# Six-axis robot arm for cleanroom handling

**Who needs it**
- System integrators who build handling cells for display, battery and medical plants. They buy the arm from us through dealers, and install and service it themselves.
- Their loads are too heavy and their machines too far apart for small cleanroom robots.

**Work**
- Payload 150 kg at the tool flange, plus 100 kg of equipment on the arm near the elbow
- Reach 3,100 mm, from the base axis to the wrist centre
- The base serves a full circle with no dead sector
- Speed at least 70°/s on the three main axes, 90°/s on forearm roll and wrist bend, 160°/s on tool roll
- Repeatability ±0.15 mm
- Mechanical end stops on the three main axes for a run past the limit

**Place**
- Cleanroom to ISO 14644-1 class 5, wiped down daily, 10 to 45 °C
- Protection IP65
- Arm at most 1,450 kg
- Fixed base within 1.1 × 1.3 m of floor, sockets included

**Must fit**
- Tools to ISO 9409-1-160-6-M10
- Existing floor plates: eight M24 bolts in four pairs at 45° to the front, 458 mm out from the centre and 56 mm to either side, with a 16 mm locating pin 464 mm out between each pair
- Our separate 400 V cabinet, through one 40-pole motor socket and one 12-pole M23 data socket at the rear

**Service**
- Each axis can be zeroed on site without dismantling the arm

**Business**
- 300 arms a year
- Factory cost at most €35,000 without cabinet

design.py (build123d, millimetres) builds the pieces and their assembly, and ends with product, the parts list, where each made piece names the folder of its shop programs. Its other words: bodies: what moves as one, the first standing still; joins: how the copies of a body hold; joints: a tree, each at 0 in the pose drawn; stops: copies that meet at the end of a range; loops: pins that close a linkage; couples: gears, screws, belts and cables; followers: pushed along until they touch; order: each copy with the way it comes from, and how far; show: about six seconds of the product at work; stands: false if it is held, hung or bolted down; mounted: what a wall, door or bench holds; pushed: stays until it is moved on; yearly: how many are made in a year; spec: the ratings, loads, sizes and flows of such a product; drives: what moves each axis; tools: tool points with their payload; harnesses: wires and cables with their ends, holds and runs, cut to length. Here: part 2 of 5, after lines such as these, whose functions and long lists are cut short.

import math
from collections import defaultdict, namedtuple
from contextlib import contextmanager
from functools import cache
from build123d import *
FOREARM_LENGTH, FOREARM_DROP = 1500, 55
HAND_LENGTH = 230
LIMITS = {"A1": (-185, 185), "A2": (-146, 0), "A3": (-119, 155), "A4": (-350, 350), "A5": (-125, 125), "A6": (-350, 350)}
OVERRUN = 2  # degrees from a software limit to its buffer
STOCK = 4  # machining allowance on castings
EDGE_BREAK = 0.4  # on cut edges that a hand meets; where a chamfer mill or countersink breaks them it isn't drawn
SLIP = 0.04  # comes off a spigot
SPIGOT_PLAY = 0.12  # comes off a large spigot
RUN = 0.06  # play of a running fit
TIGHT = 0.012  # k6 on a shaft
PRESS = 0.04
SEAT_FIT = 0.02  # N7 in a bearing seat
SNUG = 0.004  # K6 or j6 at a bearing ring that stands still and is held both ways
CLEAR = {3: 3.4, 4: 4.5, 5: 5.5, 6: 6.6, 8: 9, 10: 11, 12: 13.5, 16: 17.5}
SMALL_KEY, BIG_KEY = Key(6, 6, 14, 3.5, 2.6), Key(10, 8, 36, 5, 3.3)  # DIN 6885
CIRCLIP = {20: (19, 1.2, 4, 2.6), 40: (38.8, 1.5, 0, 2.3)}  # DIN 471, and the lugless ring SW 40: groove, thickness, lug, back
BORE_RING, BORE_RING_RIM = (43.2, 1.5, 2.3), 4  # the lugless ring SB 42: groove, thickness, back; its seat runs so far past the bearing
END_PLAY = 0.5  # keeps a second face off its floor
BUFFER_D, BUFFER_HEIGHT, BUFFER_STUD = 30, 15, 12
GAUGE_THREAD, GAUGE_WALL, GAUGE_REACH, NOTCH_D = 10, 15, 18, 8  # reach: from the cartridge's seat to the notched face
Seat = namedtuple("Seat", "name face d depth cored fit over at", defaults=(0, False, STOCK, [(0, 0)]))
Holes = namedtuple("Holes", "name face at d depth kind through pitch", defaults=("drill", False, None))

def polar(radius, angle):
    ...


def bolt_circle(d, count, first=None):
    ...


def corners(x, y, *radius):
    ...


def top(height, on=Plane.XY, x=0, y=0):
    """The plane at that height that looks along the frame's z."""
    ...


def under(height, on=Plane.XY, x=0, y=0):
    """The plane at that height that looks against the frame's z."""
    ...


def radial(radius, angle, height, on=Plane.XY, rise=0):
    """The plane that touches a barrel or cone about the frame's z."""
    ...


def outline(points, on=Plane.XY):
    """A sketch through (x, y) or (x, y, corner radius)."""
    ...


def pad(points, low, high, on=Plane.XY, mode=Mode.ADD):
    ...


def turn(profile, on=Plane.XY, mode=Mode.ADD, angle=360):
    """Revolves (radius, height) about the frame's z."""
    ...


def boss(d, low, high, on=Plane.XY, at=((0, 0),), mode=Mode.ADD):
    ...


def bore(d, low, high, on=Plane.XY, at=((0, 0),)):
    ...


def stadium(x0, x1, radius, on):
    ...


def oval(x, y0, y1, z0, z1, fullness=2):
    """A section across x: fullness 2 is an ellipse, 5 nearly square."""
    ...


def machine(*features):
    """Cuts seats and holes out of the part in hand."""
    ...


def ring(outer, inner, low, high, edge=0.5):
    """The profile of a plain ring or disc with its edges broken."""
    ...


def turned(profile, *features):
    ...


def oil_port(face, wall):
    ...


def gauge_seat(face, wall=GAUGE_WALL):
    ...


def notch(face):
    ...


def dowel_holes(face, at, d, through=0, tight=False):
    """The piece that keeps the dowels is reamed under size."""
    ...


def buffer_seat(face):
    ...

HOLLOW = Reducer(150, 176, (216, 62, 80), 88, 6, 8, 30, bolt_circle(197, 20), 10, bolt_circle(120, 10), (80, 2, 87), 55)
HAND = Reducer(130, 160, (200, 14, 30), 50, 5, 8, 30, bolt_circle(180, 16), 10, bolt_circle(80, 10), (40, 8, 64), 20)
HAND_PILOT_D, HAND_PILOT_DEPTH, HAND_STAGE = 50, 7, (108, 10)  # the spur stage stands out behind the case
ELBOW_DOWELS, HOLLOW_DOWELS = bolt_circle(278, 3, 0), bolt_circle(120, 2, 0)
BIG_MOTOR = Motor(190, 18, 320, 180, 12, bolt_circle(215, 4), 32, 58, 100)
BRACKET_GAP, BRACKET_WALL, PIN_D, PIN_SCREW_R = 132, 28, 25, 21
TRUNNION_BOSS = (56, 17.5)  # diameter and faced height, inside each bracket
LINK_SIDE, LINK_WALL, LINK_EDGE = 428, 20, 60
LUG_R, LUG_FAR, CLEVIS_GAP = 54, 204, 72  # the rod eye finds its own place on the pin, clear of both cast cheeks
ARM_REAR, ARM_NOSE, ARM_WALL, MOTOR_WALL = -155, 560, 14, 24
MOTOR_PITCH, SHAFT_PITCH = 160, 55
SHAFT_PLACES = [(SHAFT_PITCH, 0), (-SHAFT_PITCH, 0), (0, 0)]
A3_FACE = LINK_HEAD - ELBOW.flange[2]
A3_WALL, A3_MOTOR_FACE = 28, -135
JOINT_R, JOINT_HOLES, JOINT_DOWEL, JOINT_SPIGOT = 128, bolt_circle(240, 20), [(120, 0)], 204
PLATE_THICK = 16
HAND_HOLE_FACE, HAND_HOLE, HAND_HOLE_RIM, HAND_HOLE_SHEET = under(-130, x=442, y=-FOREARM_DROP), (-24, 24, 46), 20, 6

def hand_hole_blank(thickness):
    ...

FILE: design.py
def make_hand_hole_cover():
    with BuildPart() as cover:
        hand_hole_blank(HAND_HOLE_SHEET)
    return cover.part


def make_hand_hole_gasket():
    with BuildPart() as gasket:
        hand_hole_blank(GASKET_THICK)
        extrude(stadium(*HAND_HOLE, Plane.XY), GASKET_THICK, mode=Mode.SUBTRACT)
    return gasket.part


# ---------------------------------------------------------------- Extension and wrist body; z along A4, measured from A3
EXTENSION_END = ARM_NOSE + 400
COLLAR_THICK, INNER_FLANGE, SPIGOT_LENGTH = 16, 25, 5
INNER_HOLES, INNER_DOWEL = bolt_circle(172, 12), [(86, 0)]
PLATE_SCREWS, PLATE_LUG = [(0, -86), (0, 86)], (77, 10, 26)  # lugs in the extension: inner radius, half width, length
WEB = (997, 1024)
GEARBOX_END, WRIST_FLANGE_FACE, A4_FACE, A4_WALL, NOSE_END = 1070, 1089, 1106, 20, 1158
BEARING = (20, 42, 12)  # 6004
BEARING_SHOULDER = 27  # its inner ring's outside
TUBE_BEARING = (40, 52, 7)  # 61808
SEAL, SEAL_Z = (25, 35, 7), 1001
SPIGOT_R = (JOINT_SPIGOT - SPIGOT_PLAY) / 2
EXTENSION_TUBE = [(112.5, ARM_NOSE + COLLAR_THICK + STOCK), (110, 882, 30), (JOINT_R - 2, 922, 30), (JOINT_R, EXTENSION_END - 20)]
EXTENSION_CORE = [(76, EXTENSION_END - INNER_FLANGE), (98, EXTENSION_END - INNER_FLANGE, 3), (96, ARM_NOSE + 30)]
PLATE_REAR, PLATE_FRONT = ARM_NOSE - PLATE_THICK / 2, ARM_NOSE + PLATE_THICK / 2
EXTENSION_RIM = EXTENSION_END - END_PLAY  # the gear housing bears on the inner flange, where its screws are
EXTENSION_REAR = [(96, PLATE_FRONT), (JOINT_SPIGOT / 2, PLATE_FRONT), (JOINT_SPIGOT / 2, ARM_NOSE + 1), (JOINT_SPIGOT / 2 + 1, ARM_NOSE)]
EXTENSION_FRONT = [(JOINT_SPIGOT / 2 + 1, EXTENSION_RIM), (JOINT_SPIGOT / 2, EXTENSION_RIM - 1), (JOINT_SPIGOT / 2, EXTENSION_END - SPIGOT_LENGTH), (76, EXTENSION_END - SPIGOT_LENGTH)]
EXTENSION_BACK = [Holes("arm screws", under(ARM_NOSE), JOINT_HOLES, CLEAR[8], COLLAR_THICK, through=True), dowel_holes(under(ARM_NOSE), JOINT_DOWEL, 6, COLLAR_THICK),
                  Holes("plate screws", under(PLATE_FRONT), PLATE_SCREWS, 6, 16, "tap"), dowel_holes(under(PLATE_FRONT), INNER_DOWEL, 6, tight=True)]
EXTENSION_AHEAD = [Holes("wrist screws", top(EXTENSION_END - SPIGOT_LENGTH), INNER_HOLES, CLEAR[10], INNER_FLANGE - SPIGOT_LENGTH, through=True),
                   dowel_holes(top(EXTENSION_END - SPIGOT_LENGTH), INNER_DOWEL, 6, INNER_FLANGE - SPIGOT_LENGTH)]


def broken_rim(z, inward):
    """From a joint face at z to the outside of the forearm, which lies that way along z."""
    return [(JOINT_R - EDGE_BREAK, z), (JOINT_R, z + inward * EDGE_BREAK)]


def with_plate_lugs(profile, stock, *features):
    inner, half, length = PLATE_LUG
    with BuildPart() as tube:
        turn(profile)
        for x, y in PLATE_SCREWS + INNER_DOWEL:
            pad([(inner, -half, 8), (100, -half), (100, half), (inner, half, 8)], PLATE_FRONT - stock, PLATE_FRONT + length, Plane((0, 0, 0), (x, y, 0), (0, 0, 1)))
        for feature in features:
            machine(feature)
    return tube.part


def make_extension():
    collar = [*broken_rim(ARM_NOSE, 1), *broken_rim(ARM_NOSE + COLLAR_THICK, -1)[::-1], (EXTENSION_TUBE[0][0], ARM_NOSE + COLLAR_THICK)]
    return with_plate_lugs([*EXTENSION_REAR, *collar, *EXTENSION_TUBE, *broken_rim(EXTENSION_RIM, -1)[::-1], *EXTENSION_FRONT, *EXTENSION_CORE], 0, *EXTENSION_BACK, *EXTENSION_AHEAD)


PLATE_PROFILE = ring(2 * SPIGOT_R, 0, PLATE_REAR, PLATE_FRONT, 1)
PLATE_FIXING = Holes("screws", under(PLATE_REAR), PLATE_SCREWS, CLEAR[6], PLATE_THICK, through=True)
PLATE_SEATS = [Seat("shaft ways", under(PLATE_REAR), 36, PLATE_THICK + 0.5, over=0, at=SHAFT_PLACES),
               Seat("bearing seats", under(PLATE_REAR), BEARING[1], BEARING[2] + END_PLAY, 36, True, at=SHAFT_PLACES)]
PLATE_JIG = [dowel_holes(under(PLATE_REAR), INNER_DOWEL, 6, PLATE_THICK), Holes("puller", under(PLATE_REAR), [(0, -50), (0, 50)], 8, PLATE_THICK, "tap", True)]


def make_bearing_plate():
    return turned(PLATE_PROFILE, PLATE_FIXING, *PLATE_SEATS, *PLATE_JIG)


GEARBOX_SPIGOT = [(SPIGOT_R - 1, EXTENSION_END - SPIGOT_LENGTH), (SPIGOT_R, EXTENSION_END - SPIGOT_LENGTH + 1), (SPIGOT_R, EXTENSION_END), *broken_rim(EXTENSION_END, 1)]
GEARBOX_GLAND = GEARBOX_END - SPIGOT_LENGTH - 2.4  # the floor under the 3 mm O-ring
GEARBOX_CHAMBER = [(JOINT_SPIGOT / 2 + 1, GEARBOX_END), (JOINT_SPIGOT / 2, GEARBOX_END - 1), (JOINT_SPIGOT / 2, GEARBOX_GLAND), (92, GEARBOX_GLAND)]
GEARBOX_CORES = [(90, WEB[1] + 1.5, 4), (0, WEB[1] + 1.5), (0, WEB[0]), (74, WEB[0], 1), (76, EXTENSION_END - SPIGOT_LENGTH)]
GEARBOX_FRONT = [Seat("web", top(WEB[1]), 168, 0, over=1.5),
                 Seat("shaft ways", top(WEB[1]), SEAL[0] + 4, WEB[1] - WEB[0] + 0.5, over=0, at=SHAFT_PLACES),
                 Seat("bearing seats", top(WEB[1]), BEARING[1], BEARING[2], SEAL[0] + 4, True, 0, SHAFT_PLACES[:2]),
                 Seat("seal seats", top(WEB[1] - BEARING[2]), SEAL[1], WEB[1] - BEARING[2] - SEAL_Z, SEAL[0] + 4, True, 0, SHAFT_PLACES[:2]),
                 Seat("tube bearing seat", top(WEB[1]), TUBE_BEARING[1], TUBE_BEARING[2] + END_PLAY, SEAL[0] + 4, True, 0),
                 Seat("tube way", top(WEB[1] - TUBE_BEARING[2]), 47, 3, SEAL[0] + 4, over=0),
                 Seat("seal seat", top(WEB[1] - 10), SEAL[1], WEB[1] - 10 - SEAL_Z, SEAL[0] + 4, True, 0),
                 Holes("flange screws", top(GEARBOX_END), JOINT_HOLES, 8, 21, "tap"), dowel_holes(top(GEARBOX_END), JOINT_DOWEL, 6, tight=True)]
GEARBOX_BACK = [Holes("extension screws", under(EXTENSION_END - SPIGOT_LENGTH), INNER_HOLES, 10, 23, "tap"), dowel_holes(under(EXTENSION_END - SPIGOT_LENGTH), INNER_DOWEL, 6, tight=True)]
GEARBOX_TOOLING = [Holes("tooling holes", face, [(x, side * y) for x, y in JOINT_HOLES[::5]], d, 56) for face, side, d in ((top(GEARBOX_END), 1, 6.8), (under(EXTENSION_END), -1, 8))]
GEARBOX_OIL = [oil_port(radial(JOINT_R, a, 1036), JOINT_R - 89) for a in (216, 324)]


def make_gear_housing():
    return turned([*GEARBOX_SPIGOT, *broken_rim(GEARBOX_END, -1)[::-1], *GEARBOX_CHAMBER, *GEARBOX_CORES], *GEARBOX_TOOLING, *GEARBOX_FRONT, *GEARBOX_BACK, *GEARBOX_OIL)


WRIST_FLANGE_PROFILE = [(73, GEARBOX_END - SPIGOT_LENGTH), (SPIGOT_R - 1, GEARBOX_END - SPIGOT_LENGTH), (SPIGOT_R, GEARBOX_END - SPIGOT_LENGTH + 1), (SPIGOT_R, GEARBOX_END),
                        (JOINT_R, GEARBOX_END), (JOINT_R, WRIST_FLANGE_FACE - 1), (JOINT_R - 1, WRIST_FLANGE_FACE), (112.5, WRIST_FLANGE_FACE), (112.5, 1128), (106, 1136), (106, NOSE_END - 2),
                        (104, NOSE_END), (92, NOSE_END), (91, NOSE_END - 1), (91, A4_FACE + 4), (HOLLOW.carrier / 2 + 1, A4_FACE + 4), (HOLLOW.carrier / 2, A4_FACE + 3), (HOLLOW.carrier / 2, A4_FACE),
                        (42, A4_FACE), (42, A4_FACE - A4_WALL), (72, A4_FACE - A4_WALL), (72, GEARBOX_END - SPIGOT_LENGTH + 1)]
WRIST_FLANGE_HOLES = [Holes("flange screws", under(GEARBOX_END), JOINT_HOLES, CLEAR[8], WRIST_FLANGE_FACE - GEARBOX_END, through=True),
                      Holes("carrier screws", under(A4_FACE - A4_WALL), HOLLOW.carrier_holes, CLEAR[10], A4_WALL, through=True),
                      dowel_holes(under(GEARBOX_END), JOINT_DOWEL, 6), dowel_holes(under(A4_FACE - A4_WALL), HOLLOW_DOWELS, 10, A4_WALL, tight=True)]
A4_GAUGE_Z = NOSE_END - 12
WRIST_GAUGE = gauge_seat(radial(HOLLOW.case / 2 + GAUGE_REACH, 270, A4_GAUGE_Z))


def make_wrist_flange():
    return turned(WRIST_FLANGE_PROFILE, *WRIST_FLANGE_HOLES, WRIST_GAUGE)


# ---------------------------------------------------------------- Fork and head; origin at the wrist centre, x forward, z along A5
MODULE, TRAIN_TEETH, PINION_TEETH, WHEEL_TEETH, FACE_WIDTH = 2, 50, 22, 33, 16
APEX = -216  # where the mitre gears in the fork's root meet
TRAIN_HELIX = math.degrees(math.acos(2 * MODULE * TRAIN_TEETH / -APEX))
FORK_REAR = A4_FACE + HOLLOW.flange[2] - FOREARM_LENGTH
FORK_GAP, A5_FACE, POCKET_FLOOR, CHEEK_FACE, CHEEK_R, POCKET_R = 93, 92, 106, 138, 82, 60
FORK_ROWS = [(-300, 102, 102, 2), (-250, 109, 116, 2.3), (-200, 113, 122, 2.5), (-150, 110, 124, 2.7), (-100, 98, 124, 3), (-50, 85, 123, 3.3), (0, 76, 122, 3.5)]  # x, half height, half width, fullness
HEAD_R, HEAD_HALF, HEAD_NECK_R = 122, 90, 100
A6_FACE = 186
HEAD_NOSE = A6_FACE - HAND.flange[2]
CARTRIDGE_D, CARTRIDGE_FLANGE, CARTRIDGE_NOSE, CARTRIDGE_HOLES = 80, 110, 59, bolt_circle(96, 4)
INPUT_SEAT = 78  # from the apex to the input cartridge's flange
CHEEKS = [Plane.XY, under(0)]  # the A5 side and the A6 side
ROOT_AXIS = under(APEX, Plane.YZ)
WRIST_COVER_SCREWS = ([polar(71, a) for a in (-100, -50, 0, 50, 100)] + [(APEX + x, y) for x, y in (polar(71, a) for a in (130, 180, 230))]
                      + [(x, y) for x in (-204, -140, -76) for y in (-71, 71)])
THROAT_FACES = [Plane(Rot(0, 0, s * (LIMITS["A5"][1] + OVERRUN)) * Pos(HEAD_NOSE + 8, s * (HEAD_NECK_R + BUFFER_HEIGHT)) * Rot(90 * s, 0, 0)) for s in (1, -1)]
FORK_BUFFERS = [buffer_seat(f) for f in THROAT_FACES]
A5_GAUGE_AT, A6_GAUGE_X, TOOL_NECK_R = (-20, 95), 197, 93
FORK_GAUGE = gauge_seat(under(-HEAD_HALF - GAUGE_REACH, Plane.XY, *A5_GAUGE_AT))
FORK_TOOLING = Holes("tooling holes", top(A5_GAUGE_AT[0] + 16, Plane.YZ), [(y, FORK_GAUGE.face.origin.Z + GAUGE_WALL / 2) for y in (-107, 107)], 6, 32, through=True)
IDLER_PILOT, IDLER_FLANGE, IDLER_SCREWS = (24, 6), 64, bolt_circle(48, 4)


def cartridge_seat(face, depth, cored):
    return [Seat("cartridge bore", face, CARTRIDGE_D, depth, cored, True), Holes("cartridge screws", face, CARTRIDGE_HOLES, 5, 8.5, "tap")]


def cheek_seats(side):
    return [*cartridge_seat(top(POCKET_FLOOR, side, APEX), 63, CARTRIDGE_D - 2 * STOCK),
            Holes("cover screws", top(CHEEK_FACE, side), WRIST_COVER_SCREWS, 6, 12, "tap"),
            Seat("idler pin", top(POCKET_FLOOR, side, APEX / 2), IDLER_PILOT[0], IDLER_PILOT[1] + END_PLAY, 0, True, 0),
            Holes("idler screws", top(POCKET_FLOOR, side, APEX / 2), IDLER_SCREWS, 5, 7.5, "tap")]


FORK_A5 = [*cheek_seats(CHEEKS[0]), Seat("sleeve bore", top(POCKET_FLOOR), HAND_PILOT_D, POCKET_FLOOR - A5_FACE + STOCK, 0, True),
           Holes("carrier screws", top(POCKET_FLOOR), HAND.carrier_holes, CLEAR[10], POCKET_FLOOR - A5_FACE + 3, through=True)]
FORK_A6 = [*cheek_seats(CHEEKS[1]), *cartridge_seat(top(POCKET_FLOOR, CHEEKS[1]), POCKET_FLOOR - FORK_GAP + 1, CARTRIDGE_D - 2 * STOCK)]
FORK_BACK = [Seat("reducer face", under(FORK_REAR, Plane.YZ), HOLLOW.flange[0] + 6, 0, 66),
             Seat("reducer spigot", under(FORK_REAR, Plane.YZ), HOLLOW.case, 9, 66, True),
             Seat("cartridge recess", under(FORK_REAR + 9, Plane.YZ), CARTRIDGE_FLANGE + 2, APEX - INPUT_SEAT - FORK_REAR - 9, 66, over=0),
             *cartridge_seat(top(INPUT_SEAT, ROOT_AXIS), 33, CARTRIDGE_D - 2 * STOCK),
             Holes("reducer screws", under(FORK_REAR, Plane.YZ), HOLLOW.case_holes, HOLLOW.case_screw, 15, "tap")]


@cache
def fork_casting():
    swing = 180 - LIMITS["A5"][1] - OVERRUN
    tip = -(HEAD_NECK_R + BUFFER_HEIGHT) / math.sin(math.radians(swing))
    dx, dy = polar(200, swing)
    with BuildPart() as room:  # round the three cartridge bosses
        turn([(0, 8), (92, 8, 8), (88, 72, 8), (55, 72, 6), (55, 46), (0, 46)], ROOT_AXIS)
        for side in CHEEKS:
            bore(104, 44, CHEEK_FACE, side, [(APEX, 0)])
    with BuildPart() as casting:
        loft([oval(x, -high, high, -wide, wide, full) for x, high, wide, full in FORK_ROWS])
        turn([(0, FORK_REAR - STOCK), (HOLLOW.flange[0] / 2, FORK_REAR - STOCK), (HOLLOW.flange[0] / 2, FORK_REAR + 24, 2), (0, FORK_REAR + 24)], Plane.YZ)
        extrude(stadium(APEX, 0, CHEEK_R, Plane.XY), CHEEK_FACE + STOCK, both=True)
        pad([(tip, 0, 40), (tip - dx, dy), (120, dy), (120, -dy), (tip - dx, -dy)], -FORK_GAP, FORK_GAP, mode=Mode.SUBTRACT)
        boss(HAND.carrier + 4, A5_FACE - 2, FORK_GAP)
        for side in (1, -1):
            pad(corners(16, 22, 4), -GAUGE_WALL, 0, under(FORK_GAUGE.face.origin.Z, x=A5_GAUGE_AT[0], y=side * A5_GAUGE_AT[1]))
        for side in CHEEKS:
            extrude(stadium(APEX, 0, POCKET_R - STOCK, top(POCKET_FLOOR + STOCK, side)), 50, mode=Mode.SUBTRACT)
        bore(CARTRIDGE_D - 2 * STOCK, -CHEEK_FACE, CHEEK_FACE, at=[(APEX, 0)])
        bore(CARTRIDGE_D - 2 * STOCK, -CHEEK_FACE, 0)
        bore(88, -44, 44, at=[(APEX, 0)])
        add(room.part, mode=Mode.SUBTRACT)
        turn([(0, 20), (CARTRIDGE_D / 2 - STOCK, 20), (CARTRIDGE_D / 2 - STOCK, INPUT_SEAT + STOCK), (52, INPUT_SEAT + STOCK), (52, 120), (0, 120)], ROOT_AXIS, Mode.SUBTRACT)
    return casting.part


def make_fork():
    with BuildPart() as fork:
        add(fork_casting())
        for side in CHEEKS:
            split(bisect_by=top(CHEEK_FACE, side), keep=Keep.BOTTOM)
            extrude(stadium(APEX, 0, POCKET_R, top(POCKET_FLOOR, side)), 50, mode=Mode.SUBTRACT)
        bore(HAND.carrier + 6, 0, A5_FACE)
        machine(*FORK_A5, *FORK_A6, *FORK_BACK, *FORK_BUFFERS, FORK_GAUGE, FORK_TOOLING)
    return fork.part


GASKET_THICK, WRIST_COVER_R, WRIST_COVER_RIM, WRIST_COVER_CROWN, WRIST_COVER_ROOM = 1, 80, 7, 15, 5
COVER_PLUG_X = -66
WRIST_COVER_SEATS = Seat("screw seats", top(WRIST_COVER_RIM), 13, 1.5, over=2, at=WRIST_COVER_SCREWS)
WRIST_COVER_HOLES = [Holes("screws", under(0), WRIST_COVER_SCREWS, CLEAR[6], WRIST_COVER_RIM, through=True),
                     oil_port(under(WRIST_COVER_ROOM, x=COVER_PLUG_X), WRIST_COVER_CROWN - WRIST_COVER_ROOM)]


@cache
def wrist_cover_casting():
    with BuildPart() as casting:
        loft([stadium(APEX, 0, r, top(z)) for r, z in ((WRIST_COVER_R - 0.3, -2), (WRIST_COVER_R, WRIST_COVER_RIM))], ruled=True)
        loft([stadium(APEX, 0, r, top(z)) for r, z in ((64, WRIST_COVER_RIM), (60, 11.5), (53, 14.2), (44, WRIST_COVER_CROWN))])
        loft([stadium(APEX, 0, r, top(z)) for r, z in ((POCKET_R - 2, -2), (50, WRIST_COVER_ROOM))], ruled=True, mode=Mode.SUBTRACT)
    return casting.part


def make_wrist_cover():
    with BuildPart() as cover:
        add(wrist_cover_casting())
        split(bisect_by=Plane.XY, keep=Keep.TOP)
        machine(*WRIST_COVER_HOLES, WRIST_COVER_SEATS)
    return cover.part


def make_cover_gasket():
    with BuildPart() as gasket:
        extrude(stadium(APEX, 0, WRIST_COVER_R, Plane.XY), GASKET_THICK)
        extrude(stadium(APEX, 0, POCKET_R, Plane.XY), GASKET_THICK, mode=Mode.SUBTRACT)
        bore(CLEAR[6], 0, GASKET_THICK, at=WRIST_COVER_SCREWS)
    return gasket.part


SUPPORT_BEARING = (80, 100, 10)  # 61816
A5_CASE_FACE = A5_FACE - HAND.flange[2]
HEAD_ROWS = [(30, 84), (90, 86), (124, 88), (138, HEAD_NECK_R), (HEAD_NOSE + STOCK, HEAD_NECK_R)]  # x, half width of the neck
HEAD_A5 = [Seat("shroud", top(HEAD_HALF), HAND.flange[0] + 4, HEAD_HALF - A5_CASE_FACE, HAND.case - 12, over=0),
           Seat("reducer bore", top(A5_CASE_FACE), HAND.case, 33, HAND.case - 12, True),
           Holes("reducer screws", top(A5_CASE_FACE), HAND.case_holes, HAND.case_screw, 16, "tap")]
HEAD_SUPPORT = [Seat("bearing and seal", under(-HEAD_HALF), SUPPORT_BEARING[1], 21, 90, True)]
HEAD_A6 = [Seat("nose", top(HEAD_NOSE, Plane.YZ), 2 * HEAD_NECK_R + 6, 0, 140),
           Seat("reducer bore", top(HEAD_NOSE, Plane.YZ), HAND.case, 21, 104, True),
           Seat("cartridge recess", top(HEAD_NOSE - 21, Plane.YZ), CARTRIDGE_FLANGE + 4, HEAD_NOSE - 21 - POCKET_FLOOR, 70, over=0),
           *cartridge_seat(top(POCKET_FLOOR, Plane.YZ), 46, CARTRIDGE_D - 2 * STOCK),
           Holes("reducer screws", top(HEAD_NOSE, Plane.YZ), HAND.case_holes, HAND.case_screw, 16, "tap")]
HEAD_OIL = oil_port(radial(HEAD_R, 180, -20), 22)
HEAD_NOTCH = notch(under(-HEAD_HALF, Plane.XY, *A5_GAUGE_AT))
GAUGE_BAR_THICK, GAUGE_BAR_R, GAUGE_BAR_SCREWS = 8, 11, [(-7, 0), (7, 0)]  # holds the A6 cartridge over the tool flange
GAUGE_PAD = under(GAUGE_BAR_THICK - GAUGE_REACH - TOOL_NECK_R, x=HEAD_NOSE - 15)
HEAD_PAD = [Seat("gauge pad", GAUGE_PAD, 54, 0, over=2), Holes("gauge bar", GAUGE_PAD, GAUGE_BAR_SCREWS, 6, 14, "tap")]
BAR_GAUGE = gauge_seat(top(GAUGE_BAR_THICK, x=A6_GAUGE_X - GAUGE_PAD.origin.X), GAUGE_BAR_THICK)


@cache
def head_casting():
    with BuildPart() as room:
        turn([(0, -62), (92, -62), (104, -45), (104, 22), (96, 30), (0, 30)])
        split(bisect_by=Plane.YZ.offset(66), keep=Keep.BOTTOM)
    with BuildPart() as casting:
        turn([(0, -HEAD_HALF), (108, -HEAD_HALF), (HEAD_R, -40, 120), (HEAD_R, 40, 120), (108, HEAD_HALF), (0, HEAD_HALF)])
        loft([oval(x, -HEAD_NECK_R, HEAD_NECK_R, -half, half) for x, half in HEAD_ROWS], ruled=True)
        pad(corners(16, GAUGE_BAR_R + 2, 4), -18, HEAD_PAD[0].over, GAUGE_PAD)
        add(room.part, mode=Mode.SUBTRACT)
        spigot, shroud = HAND.case / 2 - STOCK, HAND.flange[0] / 2 - 2
        turn([(0, -100), (46, -100), (46, 0), (spigot, 0), (spigot, A5_CASE_FACE + STOCK), (shroud, A5_CASE_FACE + STOCK), (shroud, 100), (0, 100)], mode=Mode.SUBTRACT)
        turn([(0, 50), (CARTRIDGE_D / 2 - STOCK, 50), (CARTRIDGE_D / 2 - STOCK, POCKET_FLOOR + STOCK), (53, POCKET_FLOOR + STOCK), (53, HEAD_NOSE - 17),
              (spigot, HEAD_NOSE - 17), (spigot, 170), (0, 170)], Plane.YZ, Mode.SUBTRACT)
    return casting.part


def make_head():
    with BuildPart() as head:
        add(head_casting())
        machine(*HEAD_A5, *HEAD_SUPPORT, *HEAD_A6, *HEAD_PAD, HEAD_OIL, HEAD_NOTCH)
    return head.part


def gauge_bar_blank():
    with BuildPart() as bar:
        extrude(stadium(GAUGE_BAR_SCREWS[0][0], BAR_GAUGE.face.origin.X, GAUGE_BAR_R, Plane.XY), GAUGE_BAR_THICK)
    return bar.part


GAUGE_BAR_HOLES = [BAR_GAUGE, Holes("screws", top(GAUGE_BAR_THICK), GAUGE_BAR_SCREWS, 6.4, GAUGE_BAR_THICK, through=True)]


def make_gauge_bar():
    with BuildPart() as bar:
        add(gauge_bar_blank())
        machine(*GAUGE_BAR_HOLES)
    return bar.part


# The tool face is ISO 9409-1-160-6-M10.
TOOL_FLOOR = A6_FACE + 14
TOOL_FLANGE_PROFILE = [(0, A6_FACE), (HAND.carrier / 2, A6_FACE), (HAND.carrier / 2, A6_FACE - 3), (HAND.carrier / 2 + 1, A6_FACE - 4), (TOOL_NECK_R - 1, A6_FACE - 4), (TOOL_NECK_R, A6_FACE - 3),
                       (TOOL_NECK_R, HAND_LENGTH - 20), (100, HAND_LENGTH - 13), (100, HAND_LENGTH - 1), (99, HAND_LENGTH), (51, HAND_LENGTH), (50, HAND_LENGTH - 1), (50, TOOL_FLOOR), (0, TOOL_FLOOR)]
TOOL_FLANGE_HOLES = [Holes("carrier screws", top(TOOL_FLOOR), HAND.carrier_holes, CLEAR[10], TOOL_FLOOR - A6_FACE, through=True),
                     Holes("tool screws", top(HAND_LENGTH), bolt_circle(160, 6), 10, 18, "tap"),
                     Holes("tool pin", top(HAND_LENGTH), [(80, 0)], 10, 12, "ream"), notch(radial(TOOL_NECK_R, 270, A6_GAUGE_X))]


def make_tool_flange():
    return turned(TOOL_FLANGE_PROFILE, *TOOL_FLANGE_HOLES)


# ---------------------------------------------------------------- Counterbalancer; origin between the trunnions, x toward the rod eye
# The accumulators hold 1.9 litres of nitrogen at 120 bar. With the link upright, oil is pumped in through the filling valve to 135 bar.
# With the link level the rod is 221 out: 178 bar pull 33 kN, and take 6250 N m off A2.
# A fast move brings 223 bar, or 257 at 55 C; a burst disc opens at 300
# The cover is an upper and a lower shell, which tuck under a nose. With its two rear screws out, a shell is drawn back and lifts off.
HOOD_WALL, HOOD_SIDE, HOOD_SEAM, HOOD_DRAFT = 3, 120, 0.6, math.tan(math.radians(3))
HOOD_RIDGE, HOOD_FLAT = (152, 30), 88  # inside: half height and half width of the ridge, half height of the flat side
HOOD_REAR, HOOD_JOINT, HOOD_LAP, HOOD_FRONT = -170, 366, 10, 400
HOOD_BAND = (34, 76, 6)  # from, to, rise
HOOD_SCREWS, NOSE_SCREWS = corners(40, 86), [(-80, 0), (80, 0)]
SPACER_D, ROD_D, GALLERY_Z = 34, 40, 324
HOOD_HOLES = [Holes("screws", under(HOOD_REAR - HOOD_WALL, Plane.YZ), [p for p in HOOD_SCREWS if p[0] > 0], 7, HOOD_WALL + 1, through=True),
              *[Holes("trunnion", top(HOOD_SIDE + HOOD_WALL, side), [(HOOD_LAP / 2, 0)], TRUNNION_BOSS[0] + 2 * HOOD_LAP, 2 * HOOD_WALL + 1, through=True) for side in CHEEKS],
              Holes("gauge or valve", Plane((GALLERY_Z, HOOD_RIDGE[0] + HOOD_WALL, 0), z_dir=(0, 1, 0)), [(0, 0)], 40, 2 * HOOD_WALL, through=True)]
NOSE_HOLES = [Holes(name, top(HOOD_FRONT + HOOD_WALL, Plane.YZ), at, d, HOOD_WALL + 1, through=True) for name, at, d in (("screws", NOSE_SCREWS, 7), ("rod", [(0, 0)], ROD_D + 8))]


def hood_arch(rise=0, low=-10):
    half = [(y, y * HOOD_DRAFT - HOOD_SIDE) for y in (low, HOOD_FLAT + rise)] + [(HOOD_RIDGE[0] + rise, -HOOD_RIDGE[1])]
    return half + [(y, -z) for y, z in half[::-1]]


def hood_shape(wall):
    """The upper shell as a solid, grown by the wall, before it is trimmed."""
    (start, end, rise), tuck, front = HOOD_BAND, -HOOD_WALL - 1, HOOD_JOINT + HOOD_LAP + 10
    stations = [(HOOD_REAR - 20, 0, 0), (start - 20, 0, 0), (start, rise, 0), (end, rise, 0), (end + 20, 0, 0), (HOOD_JOINT - 12, 0, 0), (HOOD_JOINT - 2, 0, tuck), (front + 30, 0, tuck)]
    low, high = HOOD_SCREWS[0][0] - 14, HOOD_SCREWS[0][0] + 12  # the screws' flat in the drafted rear wall
    ends = [(front + 10, -10), (front, 180), *[(HOOD_REAR + (y - high) * HOOD_DRAFT, y) for y in (180, -10)]]
    with BuildPart(mode=Mode.PRIVATE) as shape:
        loft([outline(grown(hood_arch(r, -20), wall + step, 24), Plane.YZ.offset(x)) for x, r, step in stations], ruled=True)
        pad([(x + math.copysign(wall, x), y) for x, y in ends], -200, 200, mode=Mode.INTERSECT)
        fillet(shape.edges().filter_by(lambda e: e.center().X < HOOD_REAR + 10 and e.center().Y > -9), 8 + wall)
        pad([(0, low), (0, high + 5), (-10, high + 5), (-10, low - 40)], -200, 200, top(0, x=HOOD_REAR - wall), Mode.SUBTRACT)
    return shape.part


def nose_shape(wall):
    def section(x):
        arch = grown(hood_arch(low=0), wall - (x - HOOD_JOINT) * HOOD_DRAFT, 24)
        half = [(0, arch[0][1]), *arch[1:-1]]
        return outline(half + [(-y, -z, *r) for y, z, *r in half], Plane.YZ.offset(x))

    with BuildPart(mode=Mode.PRIVATE) as shape:
        loft([section(HOOD_JOINT - 10), section(HOOD_FRONT + wall)], ruled=True)
        fillet(shape.edges().group_by(Axis.X)[-1], 16 + wall)
    return shape.part


def grown(arch, wall, radius):
    """An arch, given counter-clockwise, with its corners rounded and the wall laid round it."""
    points = [Vector(p) for p in arch]
    out = [Vector((b - a).Y, -(b - a).X).normalized() for a, b in zip(points, points[1:])]
    moved = [p + (m + n) * (wall / (1 + m.dot(n))) for p, m, n in zip(points, out[:1] + out, out + out[-1:])]
    return [(p.X, p.Y, radius + wall)[:3 if 0 < k < len(out) else 2] for k, p in enumerate(moved)]


def make_balancer_cover():
    with BuildPart() as cover:
        add(hood_shape(HOOD_WALL))
        add(hood_shape(0), mode=Mode.SUBTRACT)
        split(bisect_by=top(-HOOD_SEAM / 2, Plane.XZ), keep=Keep.BOTTOM)
        split(bisect_by=top(HOOD_JOINT + HOOD_LAP, Plane.YZ), keep=Keep.BOTTOM)
        machine(*HOOD_HOLES)
    return cover.part


def make_balancer_nose():
    with BuildPart() as nose:
        add(nose_shape(HOOD_WALL))
        add(nose_shape(0), mode=Mode.SUBTRACT)
        split(bisect_by=top(HOOD_JOINT, Plane.YZ), keep=Keep.TOP)
        machine(*NOSE_HOLES)
    return nose.part


# The cylinder's z runs along the rod, its x upward
CYLINDER = Plane.YZ
BLOCK = (120, 60)  # the flat bar of yoke and cylinder head
BARREL_D, BARREL_BORE, BARREL_ENDS = 76, 63, (20, 315)
GLAND_REAR, GLAND_FRONT, GLAND_HALF = 300, 360, 115
ROD_SEAL, ROD_BUSH = (ROD_D - RUN, 50, 7), (ROD_D, 44, 20)
SEAL_GROOVE, SEAL_WAY, SEAL_WALL = (ROD_SEAL[1], 330, 338), 44, 1.5  # ISO 5597: diameter, from, to; bore and thickness of its wall on the oil side
PORT_FACE, PORT_SUNK = {12: 25, 22: 34}, 1  # DIN 3852 form X, wide: the spot face round each port
BONDED_SEAL = {12: (12.7, 14.6, 18, 1.5), 22: (22.7, 25.3, 30, 2)}  # bore of the lip, bore and outside of the steel ring, thickness
YOKE_HALF, PIVOT_BEARING, PIVOT_SHOULDER = 110, (PIN_D, 47, 30), 34  # NNF 5005
TIE_RODS, TIE_ROD_LENGTH, TIE_ROD_SEAT = corners(28, 42), 365, 20
ACCUMULATORS, ACCUMULATOR_D, ACCUMULATOR_LENGTH = [(95, 0), (-95, 0)], 108, 205
EYE_R, EYE_LENGTH, EYE_WIDTH = 35, 76, 2 * PIVOT_BEARING[2]
ROD_LENGTH, ROD_THREAD, ROD_STUD, PISTON_LENGTH = 390, (24, 2), 32, 40  # the piston stays clear of the head while the link presses its buffer
PISTON_GROOVE = (53, 14, 26)  # root, from, to
PISTON_SEAL_D = BARREL_BORE + 2  # free
ROD_NECK, PISTON_GLAND, ROD_COLLAR = (21, 4), 25.8, 3  # an O-ring between the rod's shoulder and a collar seals the piston on the rod
BARREL_GROOVE = (71.2, 306, 310)
GLAND_ENDS = [radial(GLAND_HALF, a, GALLERY_Z) for a in (0, 180)]
YOKE_ENDS = [radial(YOKE_HALF, a, 0) for a in (90, 270)]
YOKE_FRONT = [Seat("barrel seat", top(BLOCK[1] / 2), BARREL_D, BLOCK[1] / 2 - BARREL_ENDS[0], 0, True, 0),
              Holes("tie rods", top(BLOCK[1] / 2), TIE_RODS, CLEAR[12], BLOCK[1], through=True),
              Holes("vent", top(BARREL_ENDS[0]), [(0, 0)], 6, BARREL_ENDS[0] + BLOCK[1] / 2, through=True)]
YOKE_BREATHER = Holes("breather", under(-BLOCK[1] / 2), [(0, 0)], 10, 12, "tap")
YOKE_STANDOFFS = Holes("cover standoffs", YOKE_BREATHER.face, HOOD_SCREWS, 6, 12, "tap")
YOKE_SIDES = [Seat("bearing", end, PIVOT_BEARING[1] - SEAT_FIT, PIVOT_BEARING[2], 0, True, 0) for end in YOKE_ENDS]
YOKE_RELIEFS = [Seat("relief", end.offset(-PIVOT_BEARING[2]), PIVOT_SHOULDER + 4, 2, over=0) for end in YOKE_ENDS]

GLAND_BACK = [Seat("rod way", under(GLAND_REAR), ROD_D + 0.4, GLAND_FRONT - GLAND_REAR - ROD_BUSH[2] + 1, over=0),
              Seat("barrel seat", under(GLAND_REAR), BARREL_D, BARREL_ENDS[1] - GLAND_REAR, ROD_D, True, 0),
              Seat("oil chamber", under(BARREL_ENDS[1]), ROD_SEAL[1], SEAL_GROOVE[1] - SEAL_WALL - BARREL_ENDS[1], ROD_D, over=0),
              Seat("seal way", under(SEAL_GROOVE[1] - SEAL_WALL), SEAL_WAY, SEAL_WALL + ROD_SEAL[2], ROD_D, over=0),
              Holes("tie rods", under(GLAND_REAR), TIE_RODS, 12, TIE_ROD_SEAT + 3, "tap")]
GLAND_PORTS = Holes("accumulators", under(GLAND_REAR), ACCUMULATORS, 22, GALLERY_Z - GLAND_REAR + 4, "tap", pitch=1.5)
GLAND_AHEAD = [Seat("bush", top(GLAND_FRONT), ROD_BUSH[1], ROD_BUSH[2], 0, True, 0)]
GLAND_STANDOFFS = Holes("nose standoffs", top(GLAND_FRONT), NOSE_SCREWS, 6, 12, "tap")
COVER_STANDOFF, NOSE_STANDOFF = -HOOD_REAR - BLOCK[1] // 2, HOOD_FRONT - GLAND_FRONT
GLAND_SIDE = Plane((66, BLOCK[0] / 2, GALLERY_Z), z_dir=(0, 1, 0))
FITTING_FACES = [Seat("port", face, PORT_FACE[12], PORT_SUNK, over=0) for face in (*GLAND_ENDS, GLAND_SIDE)]
ACCUMULATOR_FACES = Seat("accumulator ports", GLAND_PORTS.face, PORT_FACE[22], PORT_SUNK, over=0, at=ACCUMULATORS)
GLAND_JIG = [*[Holes("gallery", end, [(0, 0)], 8, GLAND_HALF - 24, through=True) for end in GLAND_ENDS], Holes("way to the burst disc", GLAND_SIDE, [(0, 0)], 6, BLOCK[0] / 2),
             *[Holes("gauge, valve and burst disc", end, [(0, 0)], 12, 11.5, "tap", pitch=1.5) for end in (*GLAND_ENDS, GLAND_SIDE)], GLAND_PORTS, GLAND_STANDOFFS]
EYE_OUTLINE = [(-EYE_LENGTH, -21, 1), (-12, -EYE_R, 60), (EYE_R, -EYE_R, EYE_R - 2), (EYE_R, EYE_R, EYE_R - 2), (-12, EYE_R, 60), (-EYE_LENGTH, 21, 1)]
EYE_BORES = [Seat("bearings", top(EYE_WIDTH / 2, side), PIVOT_BEARING[1] - SEAT_FIT, EYE_WIDTH / 2 + 0.5, 0, True, 0) for side in CHEEKS]
EYE_THREAD = Holes("rod", under(-EYE_LENGTH, CYLINDER), [(0, 0)], ROD_THREAD[0], ROD_STUD + 4, "tap", pitch=ROD_THREAD[1])


def groove(root, low, high, d):
    turn([(root / 2, low), (d / 2 + 1, low), (d / 2 + 1, high), (root / 2, high)], mode=Mode.SUBTRACT)


def grooved(profile, *grooves):
    with BuildPart() as piece:
        turn(profile)
        for sizes in grooves:
            groove(*sizes, 2 * max(r for r, _ in profile))
    return piece.part


def make_yoke():
    with BuildPart() as yoke:
        Box(BLOCK[0], 2 * YOKE_HALF, BLOCK[1])
        machine(*YOKE_FRONT, YOKE_BREATHER, YOKE_STANDOFFS, *YOKE_SIDES, *YOKE_RELIEFS)
    return yoke.part


def make_cylinder_head():
    with BuildPart() as head:
        pad(corners(GLAND_HALF, BLOCK[0] / 2), GLAND_REAR, GLAND_FRONT)
        machine(*GLAND_BACK, *GLAND_AHEAD, ACCUMULATOR_FACES, *FITTING_FACES)
        bore(*SEAL_GROOVE)
        machine(*GLAND_JIG)
    return head.part


def make_rod_eye():
    with BuildPart() as eye:
        pad(EYE_OUTLINE, -EYE_WIDTH / 2, EYE_WIDTH / 2)
        machine(*EYE_BORES, EYE_THREAD)
    return eye.part


BARREL_PROFILE = ring(BARREL_D - SLIP, BARREL_BORE, *BARREL_ENDS, 1)
ROD_SPIGOT, ROD_SPIGOT_R = ROD_NECK[1] + ROD_COLLAR, (PISTON_GLAND - SLIP) / 2
PISTON_THREAD_END = PISTON_LENGTH - ROD_SPIGOT - ROD_NECK[1]
PISTON_PROFILE = [*ring(BARREL_BORE - 0.1, PISTON_GLAND, 0, PISTON_LENGTH, 1)[:6], (PISTON_GLAND / 2, PISTON_THREAD_END),
                  (ROD_THREAD[0] / 2, PISTON_THREAD_END), (ROD_THREAD[0] / 2, 1), (ROD_THREAD[0] / 2 + 1, 0)]
ROD_END = [(0, -ROD_STUD), (ROD_THREAD[0] / 2 - 1.5, -ROD_STUD), (ROD_THREAD[0] / 2, 1.5 - ROD_STUD), (ROD_THREAD[0] / 2, 0), (ROD_D / 2 - 1, 0), ((ROD_D - RUN) / 2, 3)]
ROD_PISTON_END = [*[(r, z - ROD_SPIGOT) for r, z in ROD_END[:4]], *ring(2 * ROD_SPIGOT_R, 0, -ROD_SPIGOT, 0)[:2], (ROD_SPIGOT_R, 0), *ROD_END[4:]]
ROD_EYE_END = [(r, ROD_LENGTH - z) for r, z in ROD_END]
ROD_PROFILE = ROD_PISTON_END + ROD_EYE_END[::-1]
ROD_RING_GROOVE, *ROD_RELIEFS = [(ROD_NECK[0], z, z + ROD_NECK[1]) for z in (-ROD_NECK[1], -ROD_SPIGOT - ROD_NECK[1], ROD_LENGTH)]


def make_barrel():
    return grooved(BARREL_PROFILE, BARREL_GROOVE)


def make_piston():
    return grooved(PISTON_PROFILE, PISTON_GROOVE)


def make_piston_rod():
    return grooved(ROD_PROFILE, ROD_RING_GROOVE, *ROD_RELIEFS)


PIN_HEAD = 4
PIN_HOLE = Holes("pin screw", top(PIN_HEAD), [(PIN_SCREW_R, 0)], CLEAR[6], PIN_HEAD, through=True)


def pin_profile(head, length):
    r = (PIN_D - SLIP) / 2
    return [(0, -length), (r - 1, -length), (r, 2 - length), (r, 0), (head / 2, 0), (head / 2, PIN_HEAD - 1), (head / 2 - 1, PIN_HEAD), (0, PIN_HEAD)]


TRUNNION_PIN_PROFILE = pin_profile(66, BRACKET_WALL + BRACKET_GAP - YOKE_HALF + PIVOT_BEARING[2])
ROD_PIN_PROFILE = pin_profile(58, LINK_SIDE - LUG_FAR - 18)
SPACER_THICK = BRACKET_GAP - TRUNNION_BOSS[1] - YOKE_HALF - END_PLAY


def make_trunnion_pin():
    return turned(TRUNNION_PIN_PROFILE, PIN_HOLE)


def make_rod_pin():
    return turned(ROD_PIN_PROFILE, PIN_HOLE)


def make_trunnion_spacer():
    with BuildPart() as spacer:
        boss(SPACER_D, 0, SPACER_THICK)
        bore(PIN_D + 0.4, 0, SPACER_THICK)
    return spacer.part


# ---------------------------------------------------------------- Shafts
UNIVERSAL_REAR, UNIVERSAL_FRONT, UNIVERSAL_GAP, STUB = ARM_REAR + 60, 470, 20, 20  # joint centres, centre to shaft end, length in a hub
UNIVERSAL_SPAN = math.hypot(UNIVERSAL_FRONT - UNIVERSAL_REAR, MOTOR_PITCH - SHAFT_PITCH)
UNIVERSAL_TILT = math.degrees(math.asin((MOTOR_PITCH - SHAFT_PITCH) / UNIVERSAL_SPAN))
SHAFT_REAR = UNIVERSAL_FRONT + UNIVERSAL_GAP
HUB_FLOAT, HUB_FIT = 2, 0.02  # a drive shaft's hubs slide on, and stay so far off the ends of the motor's and the wrist's shafts
ROOT = FOREARM_LENGTH + APEX
CARTRIDGE_COLLAR = 6
CARTRIDGE_BACK, INPUT_BACK = POCKET_FLOOR + CARTRIDGE_COLLAR, INPUT_SEAT + CARTRIDGE_COLLAR
TRAIN_TOP = CHEEK_FACE - 2
MITRE_FRONT, MITRE_BACK, NEST_FLOOR = 22, 38, 43.5  # from the apex: the small gear's faces, and the floor of the large one
PINION_LENGTH = 42
BEFORE, BEYOND = -1, 1  # a circlip lies before or beyond the face that it holds

Shaft = namedtuple("Shaft", "d start end keys clips bore body", defaults=((), 0, ()))  # body: from, to of the thicker length between its bearings
BODY_D, BODY_LEAD = SEAL[0], (1, 3.5)  # the shoulder's cone leads a seal's lip on
LONG_BODY, SHORT_BODY = (PLATE_REAR + BEARING[2], WEB[1] - BEARING[2]), (CARTRIDGE_NOSE + BEARING[2], CARTRIDGE_BACK - BEARING[2])
ELBOW_SHAFT = Shaft(BIG_MOTOR.shaft, A3_MOTOR_FACE + BIG_MOTOR.shaft_length + 1, A3_FACE + 23, [-52, A3_FACE - 1])
DRIVE_SHAFT = Shaft(20, -261, 261, [-251, 251])
PINION_SHAFT = Shaft(20, SHAFT_REAR, WEB[1] + PINION_LENGTH + 3.5, [SHAFT_REAR + STUB / 2, WEB[1] + PINION_LENGTH / 2],
                     [(PLATE_REAR, BEFORE), (WEB[1] + PINION_LENGTH, BEYOND)], body=LONG_BODY)
TUBE_SHAFT = Shaft(40, WEB[1] - 9, ROOT - MITRE_BACK - 1.1, [WEB[1] + 9, ROOT - NEST_FLOOR - 8],
                   [(WEB[1] + 18, BEYOND), (ROOT - INPUT_BACK, BEFORE), (ROOT - NEST_FLOOR, BEYOND)], 23)
NEEDLE_D, NEEDLE_WIDTH, NEEDLE_SEAT = 26, 12, 13  # HK2012
# A needle thrust bearing in each end of the tube holds the centre shaft against the push and the pull of its spiral mitre.
# Shim foil at the shaft's shoulder sets their end play; the foil isn't drawn
THRUST_WASHER, THRUST_CAGE = (20.1, 35, 1), (20.1, 35, 2)  # AS 2035, AXK 2035
THRUST_SEAT_D, THRUST_SEAT = THRUST_WASHER[1] + 0.5, THRUST_WASHER[2] + THRUST_CAGE[2]
THRUST_FLOORS = [under(TUBE_SHAFT.start + THRUST_SEAT), top(TUBE_SHAFT.end - THRUST_SEAT)]
CENTRE_SHAFT = Shaft(20, SHAFT_REAR, ROOT - MITRE_FRONT + 3.5, [SHAFT_REAR + STUB / 2, ROOT - MITRE_FRONT - 8], [(PLATE_REAR, BEFORE), (ROOT - MITRE_FRONT, BEYOND)],
                     body=(LONG_BODY[0], TUBE_SHAFT.start - THRUST_WASHER[2]))
LONG_CROSS_SHAFT = Shaft(20, MITRE_FRONT - 3.5, TRAIN_TOP + 3.5, [MITRE_FRONT + 8, TRAIN_TOP - 12], [(MITRE_FRONT, BEFORE), (TRAIN_TOP, BEYOND)], body=SHORT_BODY)
SHORT_CROSS_SHAFT = Shaft(20, NEST_FLOOR - 3.5, TRAIN_TOP + 3.5, [NEST_FLOOR + 8, TRAIN_TOP - 12], [(NEST_FLOOR, BEFORE), (TRAIN_TOP, BEYOND)], body=SHORT_BODY)
HEAD_SHAFT = Shaft(20, MITRE_FRONT - 3.5, A6_FACE - 36, [MITRE_FRONT + 8, A6_FACE - 48], [(MITRE_FRONT, BEFORE), (CARTRIDGE_BACK, BEYOND)], body=SHORT_BODY)
TILT_SHAFT = Shaft(20, A5_FACE - 36, TRAIN_TOP + 3.5, [A5_FACE - 24, TRAIN_TOP - 12], [(TRAIN_TOP, BEYOND)], body=(A5_FACE - 6, SHORT_BODY[1]))
IDLER_PIN = Shaft(20, POCKET_FLOOR - IDLER_PILOT[1], TRAIN_TOP + 3.5, [], [(TRAIN_TOP, BEYOND)])
IDLER_BEARING = (20, 42, 16)  # 3004, whose two rows keep the idler from tilting
IDLER_SEAT = TRAIN_TOP - IDLER_BEARING[2]


def key_of(d):
    return BIG_KEY if d == BIG_MOTOR.shaft else SMALL_KEY


def key_bed(d, z):
    return radial(d / 2 - key_of(d).depth, 0, z)


def key_outline(key, on):
    return stadium((key.width - key.length) / 2, (key.length - key.width) / 2, key.width / 2, on)


def keyway(d, low, high):
    key = key_of(d)
    pad([(0, -key.width / 2), (d / 2 + key.room, -key.width / 2), (d / 2 + key.room, key.width / 2), (0, key.width / 2)], low, high, mode=Mode.SUBTRACT)


def keyed_bore(d, low, high):
    bore(d, low, high)
    keyway(d, low, high)


def clip_grooves(shaft):
    return [(CIRCLIP[shaft.d][0], *sorted((z, z + side * (CIRCLIP[shaft.d][1] + 0.1)))) for z, side in shaft.clips]


def ring_groove(z, side):
    return BORE_RING[0], *sorted((z, z + side * (BORE_RING[1] + 0.1)))


def shaft_steps(shaft):
    """Diameter, from and to of each ground length."""
    seat = shaft.d + TIGHT
    if not shaft.body:
        return [(seat, shaft.start, shaft.end)]
    stub = [(shaft.d - HUB_FIT, shaft.start, PLATE_REAR)] if shaft.start == SHAFT_REAR else []
    return [*stub, (seat, PLATE_REAR if stub else shaft.start, shaft.body[0]), (BODY_D, *shaft.body), (seat, shaft.body[1], shaft.end)]


def shaft_profile(shaft):
    if not shaft.body:
        return ring(shaft.d + TIGHT, shaft.bore, shaft.start, shaft.end, 0.7)
    drop, run = BODY_LEAD
    (first, _), *between, (last, _) = [p for d, low, high in shaft_steps(shaft) for r in [d / 2]
                                       for p in ([(r - drop, low), (r, low + run), (r, high - run), (r - drop, high)] if d == BODY_D else [(r, low), (r, high)])]
    return [(0, shaft.start), (first - 0.7, shaft.start), (first, shaft.start + 0.7), *between, (last, shaft.end - 0.7), (last - 0.7, shaft.end), (0, shaft.end)]


def make_shaft(shaft):
    with BuildPart() as piece:
        turn(shaft_profile(shaft))
        if shaft.bore:
            for floor in THRUST_FLOORS:
                machine(Seat("thrust bearing", floor.offset(THRUST_SEAT), THRUST_SEAT_D, THRUST_SEAT), Seat("needle bearing", floor, NEEDLE_D, NEEDLE_SEAT, fit=True))
        for sizes in clip_grooves(shaft):
            groove(*sizes, shaft.d)
        for z in shaft.keys:
            extrude(key_outline(key_of(shaft.d), key_bed(shaft.d, z)), 10, mode=Mode.SUBTRACT)
    return piece.part


def make_elbow_shaft():
    return make_shaft(ELBOW_SHAFT)


def make_drive_shaft():
    return make_shaft(DRIVE_SHAFT)


def make_pinion_shaft():
    return make_shaft(PINION_SHAFT)


def make_centre_shaft():
    return make_shaft(CENTRE_SHAFT)


def make_tube_shaft():
    return make_shaft(TUBE_SHAFT)


def make_long_cross_shaft():
    return make_shaft(LONG_CROSS_SHAFT)


def make_short_cross_shaft():
    return make_shaft(SHORT_CROSS_SHAFT)


def make_head_shaft():
    return make_shaft(HEAD_SHAFT)


def make_tilt_shaft():
    return make_shaft(TILT_SHAFT)


IDLER_PIN_PROFILE = [(0, IDLER_PIN.start), *ring(IDLER_PILOT[0] - HUB_FIT, 0, IDLER_PIN.start, POCKET_FLOOR)[:2], ((IDLER_PILOT[0] - HUB_FIT) / 2, POCKET_FLOOR),
                     *ring(IDLER_FLANGE, 0, POCKET_FLOOR, CARTRIDGE_BACK)[:4], (BODY_D / 2, CARTRIDGE_BACK),
                     (BODY_D / 2, IDLER_SEAT), (10 + SNUG / 2, IDLER_SEAT), (10 + SNUG / 2, IDLER_PIN.end - 0.7), (9.3, IDLER_PIN.end), (0, IDLER_PIN.end)]
IDLER_PIN_HOLES = Holes("screws", top(CARTRIDGE_BACK), IDLER_SCREWS, CLEAR[5], CARTRIDGE_COLLAR, through=True)
MITRE_SPACER_PROFILE = ring(BEARING_SHOULDER, 20.1, MITRE_BACK, CARTRIDGE_NOSE)


def make_idler_pin():
    with BuildPart() as pin:
        turn(IDLER_PIN_PROFILE)
        groove(*clip_grooves(IDLER_PIN)[0], IDLER_PIN.d)
        machine(IDLER_PIN_HOLES)
    return pin.part


def make_mitre_spacer():
    return turned(MITRE_SPACER_PROFILE)


def cartridge_profile(d, flange, nose, back, bearing, way, both_ends=True):
    """A flanged sleeve with a bearing seat in both ends, or with one in its back and a rim for a snap ring."""
    seat, width, rim = (bearing[1] - (SNUG if both_ends else SEAT_FIT)) / 2, bearing[2], back + (0 if both_ends else BORE_RING_RIM)
    front = [(way / 2, nose + width), (seat, nose + width), (seat, nose + 0.5), (seat + 0.5, nose)] if both_ends else [(way / 2, nose + 0.5), (way / 2 + 0.5, nose)]
    return [(d / 2 - 1, nose), (d / 2, nose + 2), (d / 2, back - CARTRIDGE_COLLAR), (flange / 2, back - CARTRIDGE_COLLAR), (flange / 2, rim - 0.5), (flange / 2 - 0.5, rim),
            (seat + 0.5, rim), (seat, rim - 0.5), (seat, back - width), (way / 2, back - width), *front]


# Shim foil under a cartridge's flange sets the backlash of its mitre pair; the foil isn't drawn
def cartridge_holes(back):
    return Holes("screws", top(back), CARTRIDGE_HOLES, CLEAR[5], CARTRIDGE_COLLAR, through=True)


CARTRIDGE_PROFILE = cartridge_profile(CARTRIDGE_D + TIGHT, CARTRIDGE_FLANGE, CARTRIDGE_NOSE, CARTRIDGE_BACK, BEARING, 36)
INPUT_CARTRIDGE_PROFILE = cartridge_profile(CARTRIDGE_D + TIGHT, CARTRIDGE_FLANGE, CARTRIDGE_NOSE, INPUT_BACK, TUBE_BEARING, 48)
CENTRING_SLEEVE_PROFILE = cartridge_profile(HAND_PILOT_D + PRESS, 58, A5_FACE - HAND_PILOT_DEPTH + 1, CARTRIDGE_BACK, BEARING, 36, False)
CENTRING_SLEEVE_GROOVE = ring_groove(CARTRIDGE_BACK, BEYOND)


def make_bearing_cartridge():
    return turned(CARTRIDGE_PROFILE, cartridge_holes(CARTRIDGE_BACK))


def make_input_cartridge():
    return turned(INPUT_CARTRIDGE_PROFILE, cartridge_holes(INPUT_BACK))


def make_centring_sleeve():
    with BuildPart() as sleeve:
        turn(CENTRING_SLEEVE_PROFILE)
        bore(*CENTRING_SLEEVE_GROOVE)
    return sleeve.part


# ---------------------------------------------------------------- Gears; a tooth stands over each keyway
# All run at motor speed or two thirds of it, so no quench follows the last cut of a flank. The wheels are finish-hobbed from tempered bar, whose flanks bear 700 MPa:
# straight ones in the gear housing (7 m/s, 370 MPa at rated torque), helical ones along the cheeks (18 m/s, 200 MPa). The mitres are bought ground and lapped.
PRESSURE_ANGLE, BACKLASH, MITRE_BACKLASH = 20, 0.05, 0.08
HELICAL_BACKLASH = 0.14  # these teeth are drawn at their thinnest; the hob is set to their thickest
Gear = namedtuple("Gear", "teeth bore nose hub start length helix", defaults=(0,))  # the hub lies below the teeth, which begin at start
PINION = Gear(PINION_TEETH, 20, BEARING_SHOULDER, 32, PINION_LENGTH - FACE_WIDTH - 2, PINION_LENGTH)
TUBE_WHEEL = Gear(WHEEL_TEETH, TUBE_SHAFT.d, 45.5, 56, 2, FACE_WIDTH + 2)
SLEEVE_WHEEL = Gear(WHEEL_TEETH, 42, HOLLOW.shaft - 2, HOLLOW.shaft + TIGHT, 84, FACE_WIDTH + 84)
TRAIN_GEAR = Gear(TRAIN_TEETH, 20, BEARING_SHOULDER, 32, TRAIN_TOP - CARTRIDGE_BACK - FACE_WIDTH, TRAIN_TOP - CARTRIDGE_BACK, TRAIN_HELIX)
SLEEVE_KEY_Z = 20
SLEEVE_WASHER = (TUBE_SHAFT.d + 0.2, 56, 4)  # between the tube's circlip and the sleeve wheel, which it keeps in its reducer
IDLER_TIP, IDLER_BORE = 2 * MODULE - APEX / 2, IDLER_BEARING[1] - SEAT_FIT
IDLER_HUB, IDLER_WAY, IDLER_END = 54, 36, IDLER_BEARING[2] + 2  # the bearing lies between a shoulder and a snap ring
IDLER_RIM, IDLER_SHOULDER = ring(IDLER_HUB, IDLER_BORE, -BORE_RING_RIM, 0), ring(IDLER_HUB, IDLER_WAY, FACE_WIDTH, IDLER_END)
IDLER_PROFILE = [*IDLER_RIM[:2], (IDLER_HUB / 2, 0), *ring(IDLER_TIP, 0, 0, FACE_WIDTH)[:4], (IDLER_HUB / 2, FACE_WIDTH), *IDLER_SHOULDER[2:6],
                 (IDLER_WAY / 2, IDLER_BEARING[2]), (IDLER_BORE / 2, IDLER_BEARING[2]), *IDLER_RIM[6:]]
IDLER_GROOVE = ring_groove(0, BEFORE)

MITRE_TEETH, MITRE_FACE, SPIRAL_ANGLE, RIGHT_HAND, LEFT_HAND = 18, 10, 35, 1, -1
Mitre = namedtuple("Mitre", "module front back bore nose hub recess")  # z runs from the apex
SMALL_MITRE = Mitre(3, MITRE_FRONT, MITRE_BACK, 20, 32, 48, 0)
LARGE_MITRE = Mitre(4, NEST_FLOOR, CARTRIDGE_NOSE, 20, BEARING_SHOULDER, 62, 51)
TUBE_MITRE = LARGE_MITRE._replace(bore=TUBE_SHAFT.d, nose=TUBE_WHEEL.nose)


def pitch_radius(teeth, module, helix):
    return module * teeth / 2 / math.cos(math.radians(helix))


def flank(teeth, module, backlash, helix):
    """Three points of an involute, from its foot to just over the tip, beside a tooth gap on +x."""
    pitch, pressure = pitch_radius(teeth, module, helix), math.atan(math.tan(math.radians(PRESSURE_ANGLE)) / math.cos(math.radians(helix)))
    base = pitch * math.cos(pressure)

    def at(radius):
        roll = math.acos(base / radius)
        half = math.pi / (2 * teeth) + backlash / (2 * pitch) - math.tan(pressure) + pressure + math.tan(roll) - roll
        return polar(radius, math.degrees(half))

    return [at(r) for r in (max(base, pitch - module), pitch, pitch + 1.05 * module)]


def tooth_gap(teeth, module, backlash, helix=0):
    side = flank(teeth, module, backlash, helix)
    ((foot, narrow), _, (tip, wide)), root = side, pitch_radius(teeth, module, helix) - 1.25 * module
    with BuildSketch(mode=Mode.PRIVATE) as gap:
        with BuildLine():
            for s in (1, -1):
                ThreePointArc(*[(x, s * y) for x, y in side])
            if helix:
                for s in (1, -1):
                    TangentArc((root, s * 0.3), (foot, s * narrow), tangent=(0, s))
                Line((root, 0.3), (root, -0.3))
            else:
                ThreePointArc((foot, narrow), (root, 0), (foot, -narrow))
            Polyline((tip, wide), (tip + module / 2, wide), (tip + module / 2, -wide), (tip, -wide))
        make_face()
    return gap.face()


def cut_teeth(teeth, start, helix):
    section, twist = tooth_gap(teeth, MODULE, HELICAL_BACKLASH if helix else BACKLASH, helix), math.degrees(math.tan(math.radians(helix)) / pitch_radius(teeth, MODULE, helix))
    with BuildPart(mode=Mode.PRIVATE) as gap:
        if helix:
            loft([Pos(0, 0, z) * Rot(0, 0, twist * z) * section for z in (-FACE_WIDTH / 2 - 0.5, 0, FACE_WIDTH / 2 + 0.5)])
        else:
            extrude(section, FACE_WIDTH / 2 + 0.5, both=True)
    with Locations((0, 0, start + FACE_WIDTH / 2)), PolarLocations(0, teeth, 180 / teeth):
        add(gap.part, mode=Mode.SUBTRACT)


def gear_profile(gear):
    rim = ring(2 * (pitch_radius(gear.teeth, MODULE, gear.helix) + MODULE), gear.bore, gear.start, gear.start + FACE_WIDTH)[:4]
    second_nose = [(gear.hub / 2, gear.start + FACE_WIDTH), (gear.nose / 2, gear.length)] if gear.length > gear.start + FACE_WIDTH else []
    return list(dict.fromkeys([(gear.nose / 2, 0), (gear.hub / 2, 2), (gear.hub / 2, gear.start), *rim, *second_nose, *ring(gear.hub, gear.bore, 0, gear.length)[4:]]))


def make_gear(gear):
    with BuildPart() as piece:
        turn(gear_profile(gear))
        cut_teeth(gear.teeth, gear.start, gear.helix)
        if gear is SLEEVE_WHEEL:
            extrude(key_outline(SMALL_KEY, key_bed(HOLLOW.shaft, SLEEVE_KEY_Z)), 10, mode=Mode.SUBTRACT)
        else:
            keyway(gear.bore, 0, gear.length)
    return piece.part


def make_pinion():
    return make_gear(PINION)


def make_tube_wheel():
    return make_gear(TUBE_WHEEL)


def make_sleeve_wheel():
    return make_gear(SLEEVE_WHEEL)


def make_train_gear():
    return make_gear(TRAIN_GEAR)


def make_idler_gear():
    with BuildPart() as idler:
        turn(IDLER_PROFILE)
        bore(*IDLER_GROOVE)
        cut_teeth(TRAIN_TEETH, 0, -TRAIN_HELIX)
    return idler.part


def cone_distance(mitre):
    return mitre.module * MITRE_TEETH / math.sqrt(2)


def mitre_profile(mitre):
    heel = cone_distance(mitre)
    shrink, back_cone = 1 - MITRE_FACE / heel, heel * math.sqrt(2)
    tip = ((heel + mitre.module) / math.sqrt(2), (heel - mitre.module) / math.sqrt(2))
    recess = [(mitre.recess / 2, mitre.front), (mitre.recess / 2, back_cone * shrink - mitre.recess / 2)] if mitre.recess else [(back_cone * shrink - mitre.front, mitre.front)]
    return [(tip[0] * shrink, tip[1] * shrink), tip, (mitre.hub / 2, back_cone - mitre.hub / 2), (mitre.hub / 2, mitre.back - 1), (mitre.nose / 2, mitre.back),
            *ring(mitre.hub, mitre.bore, mitre.front, mitre.back)[4:], *recess]
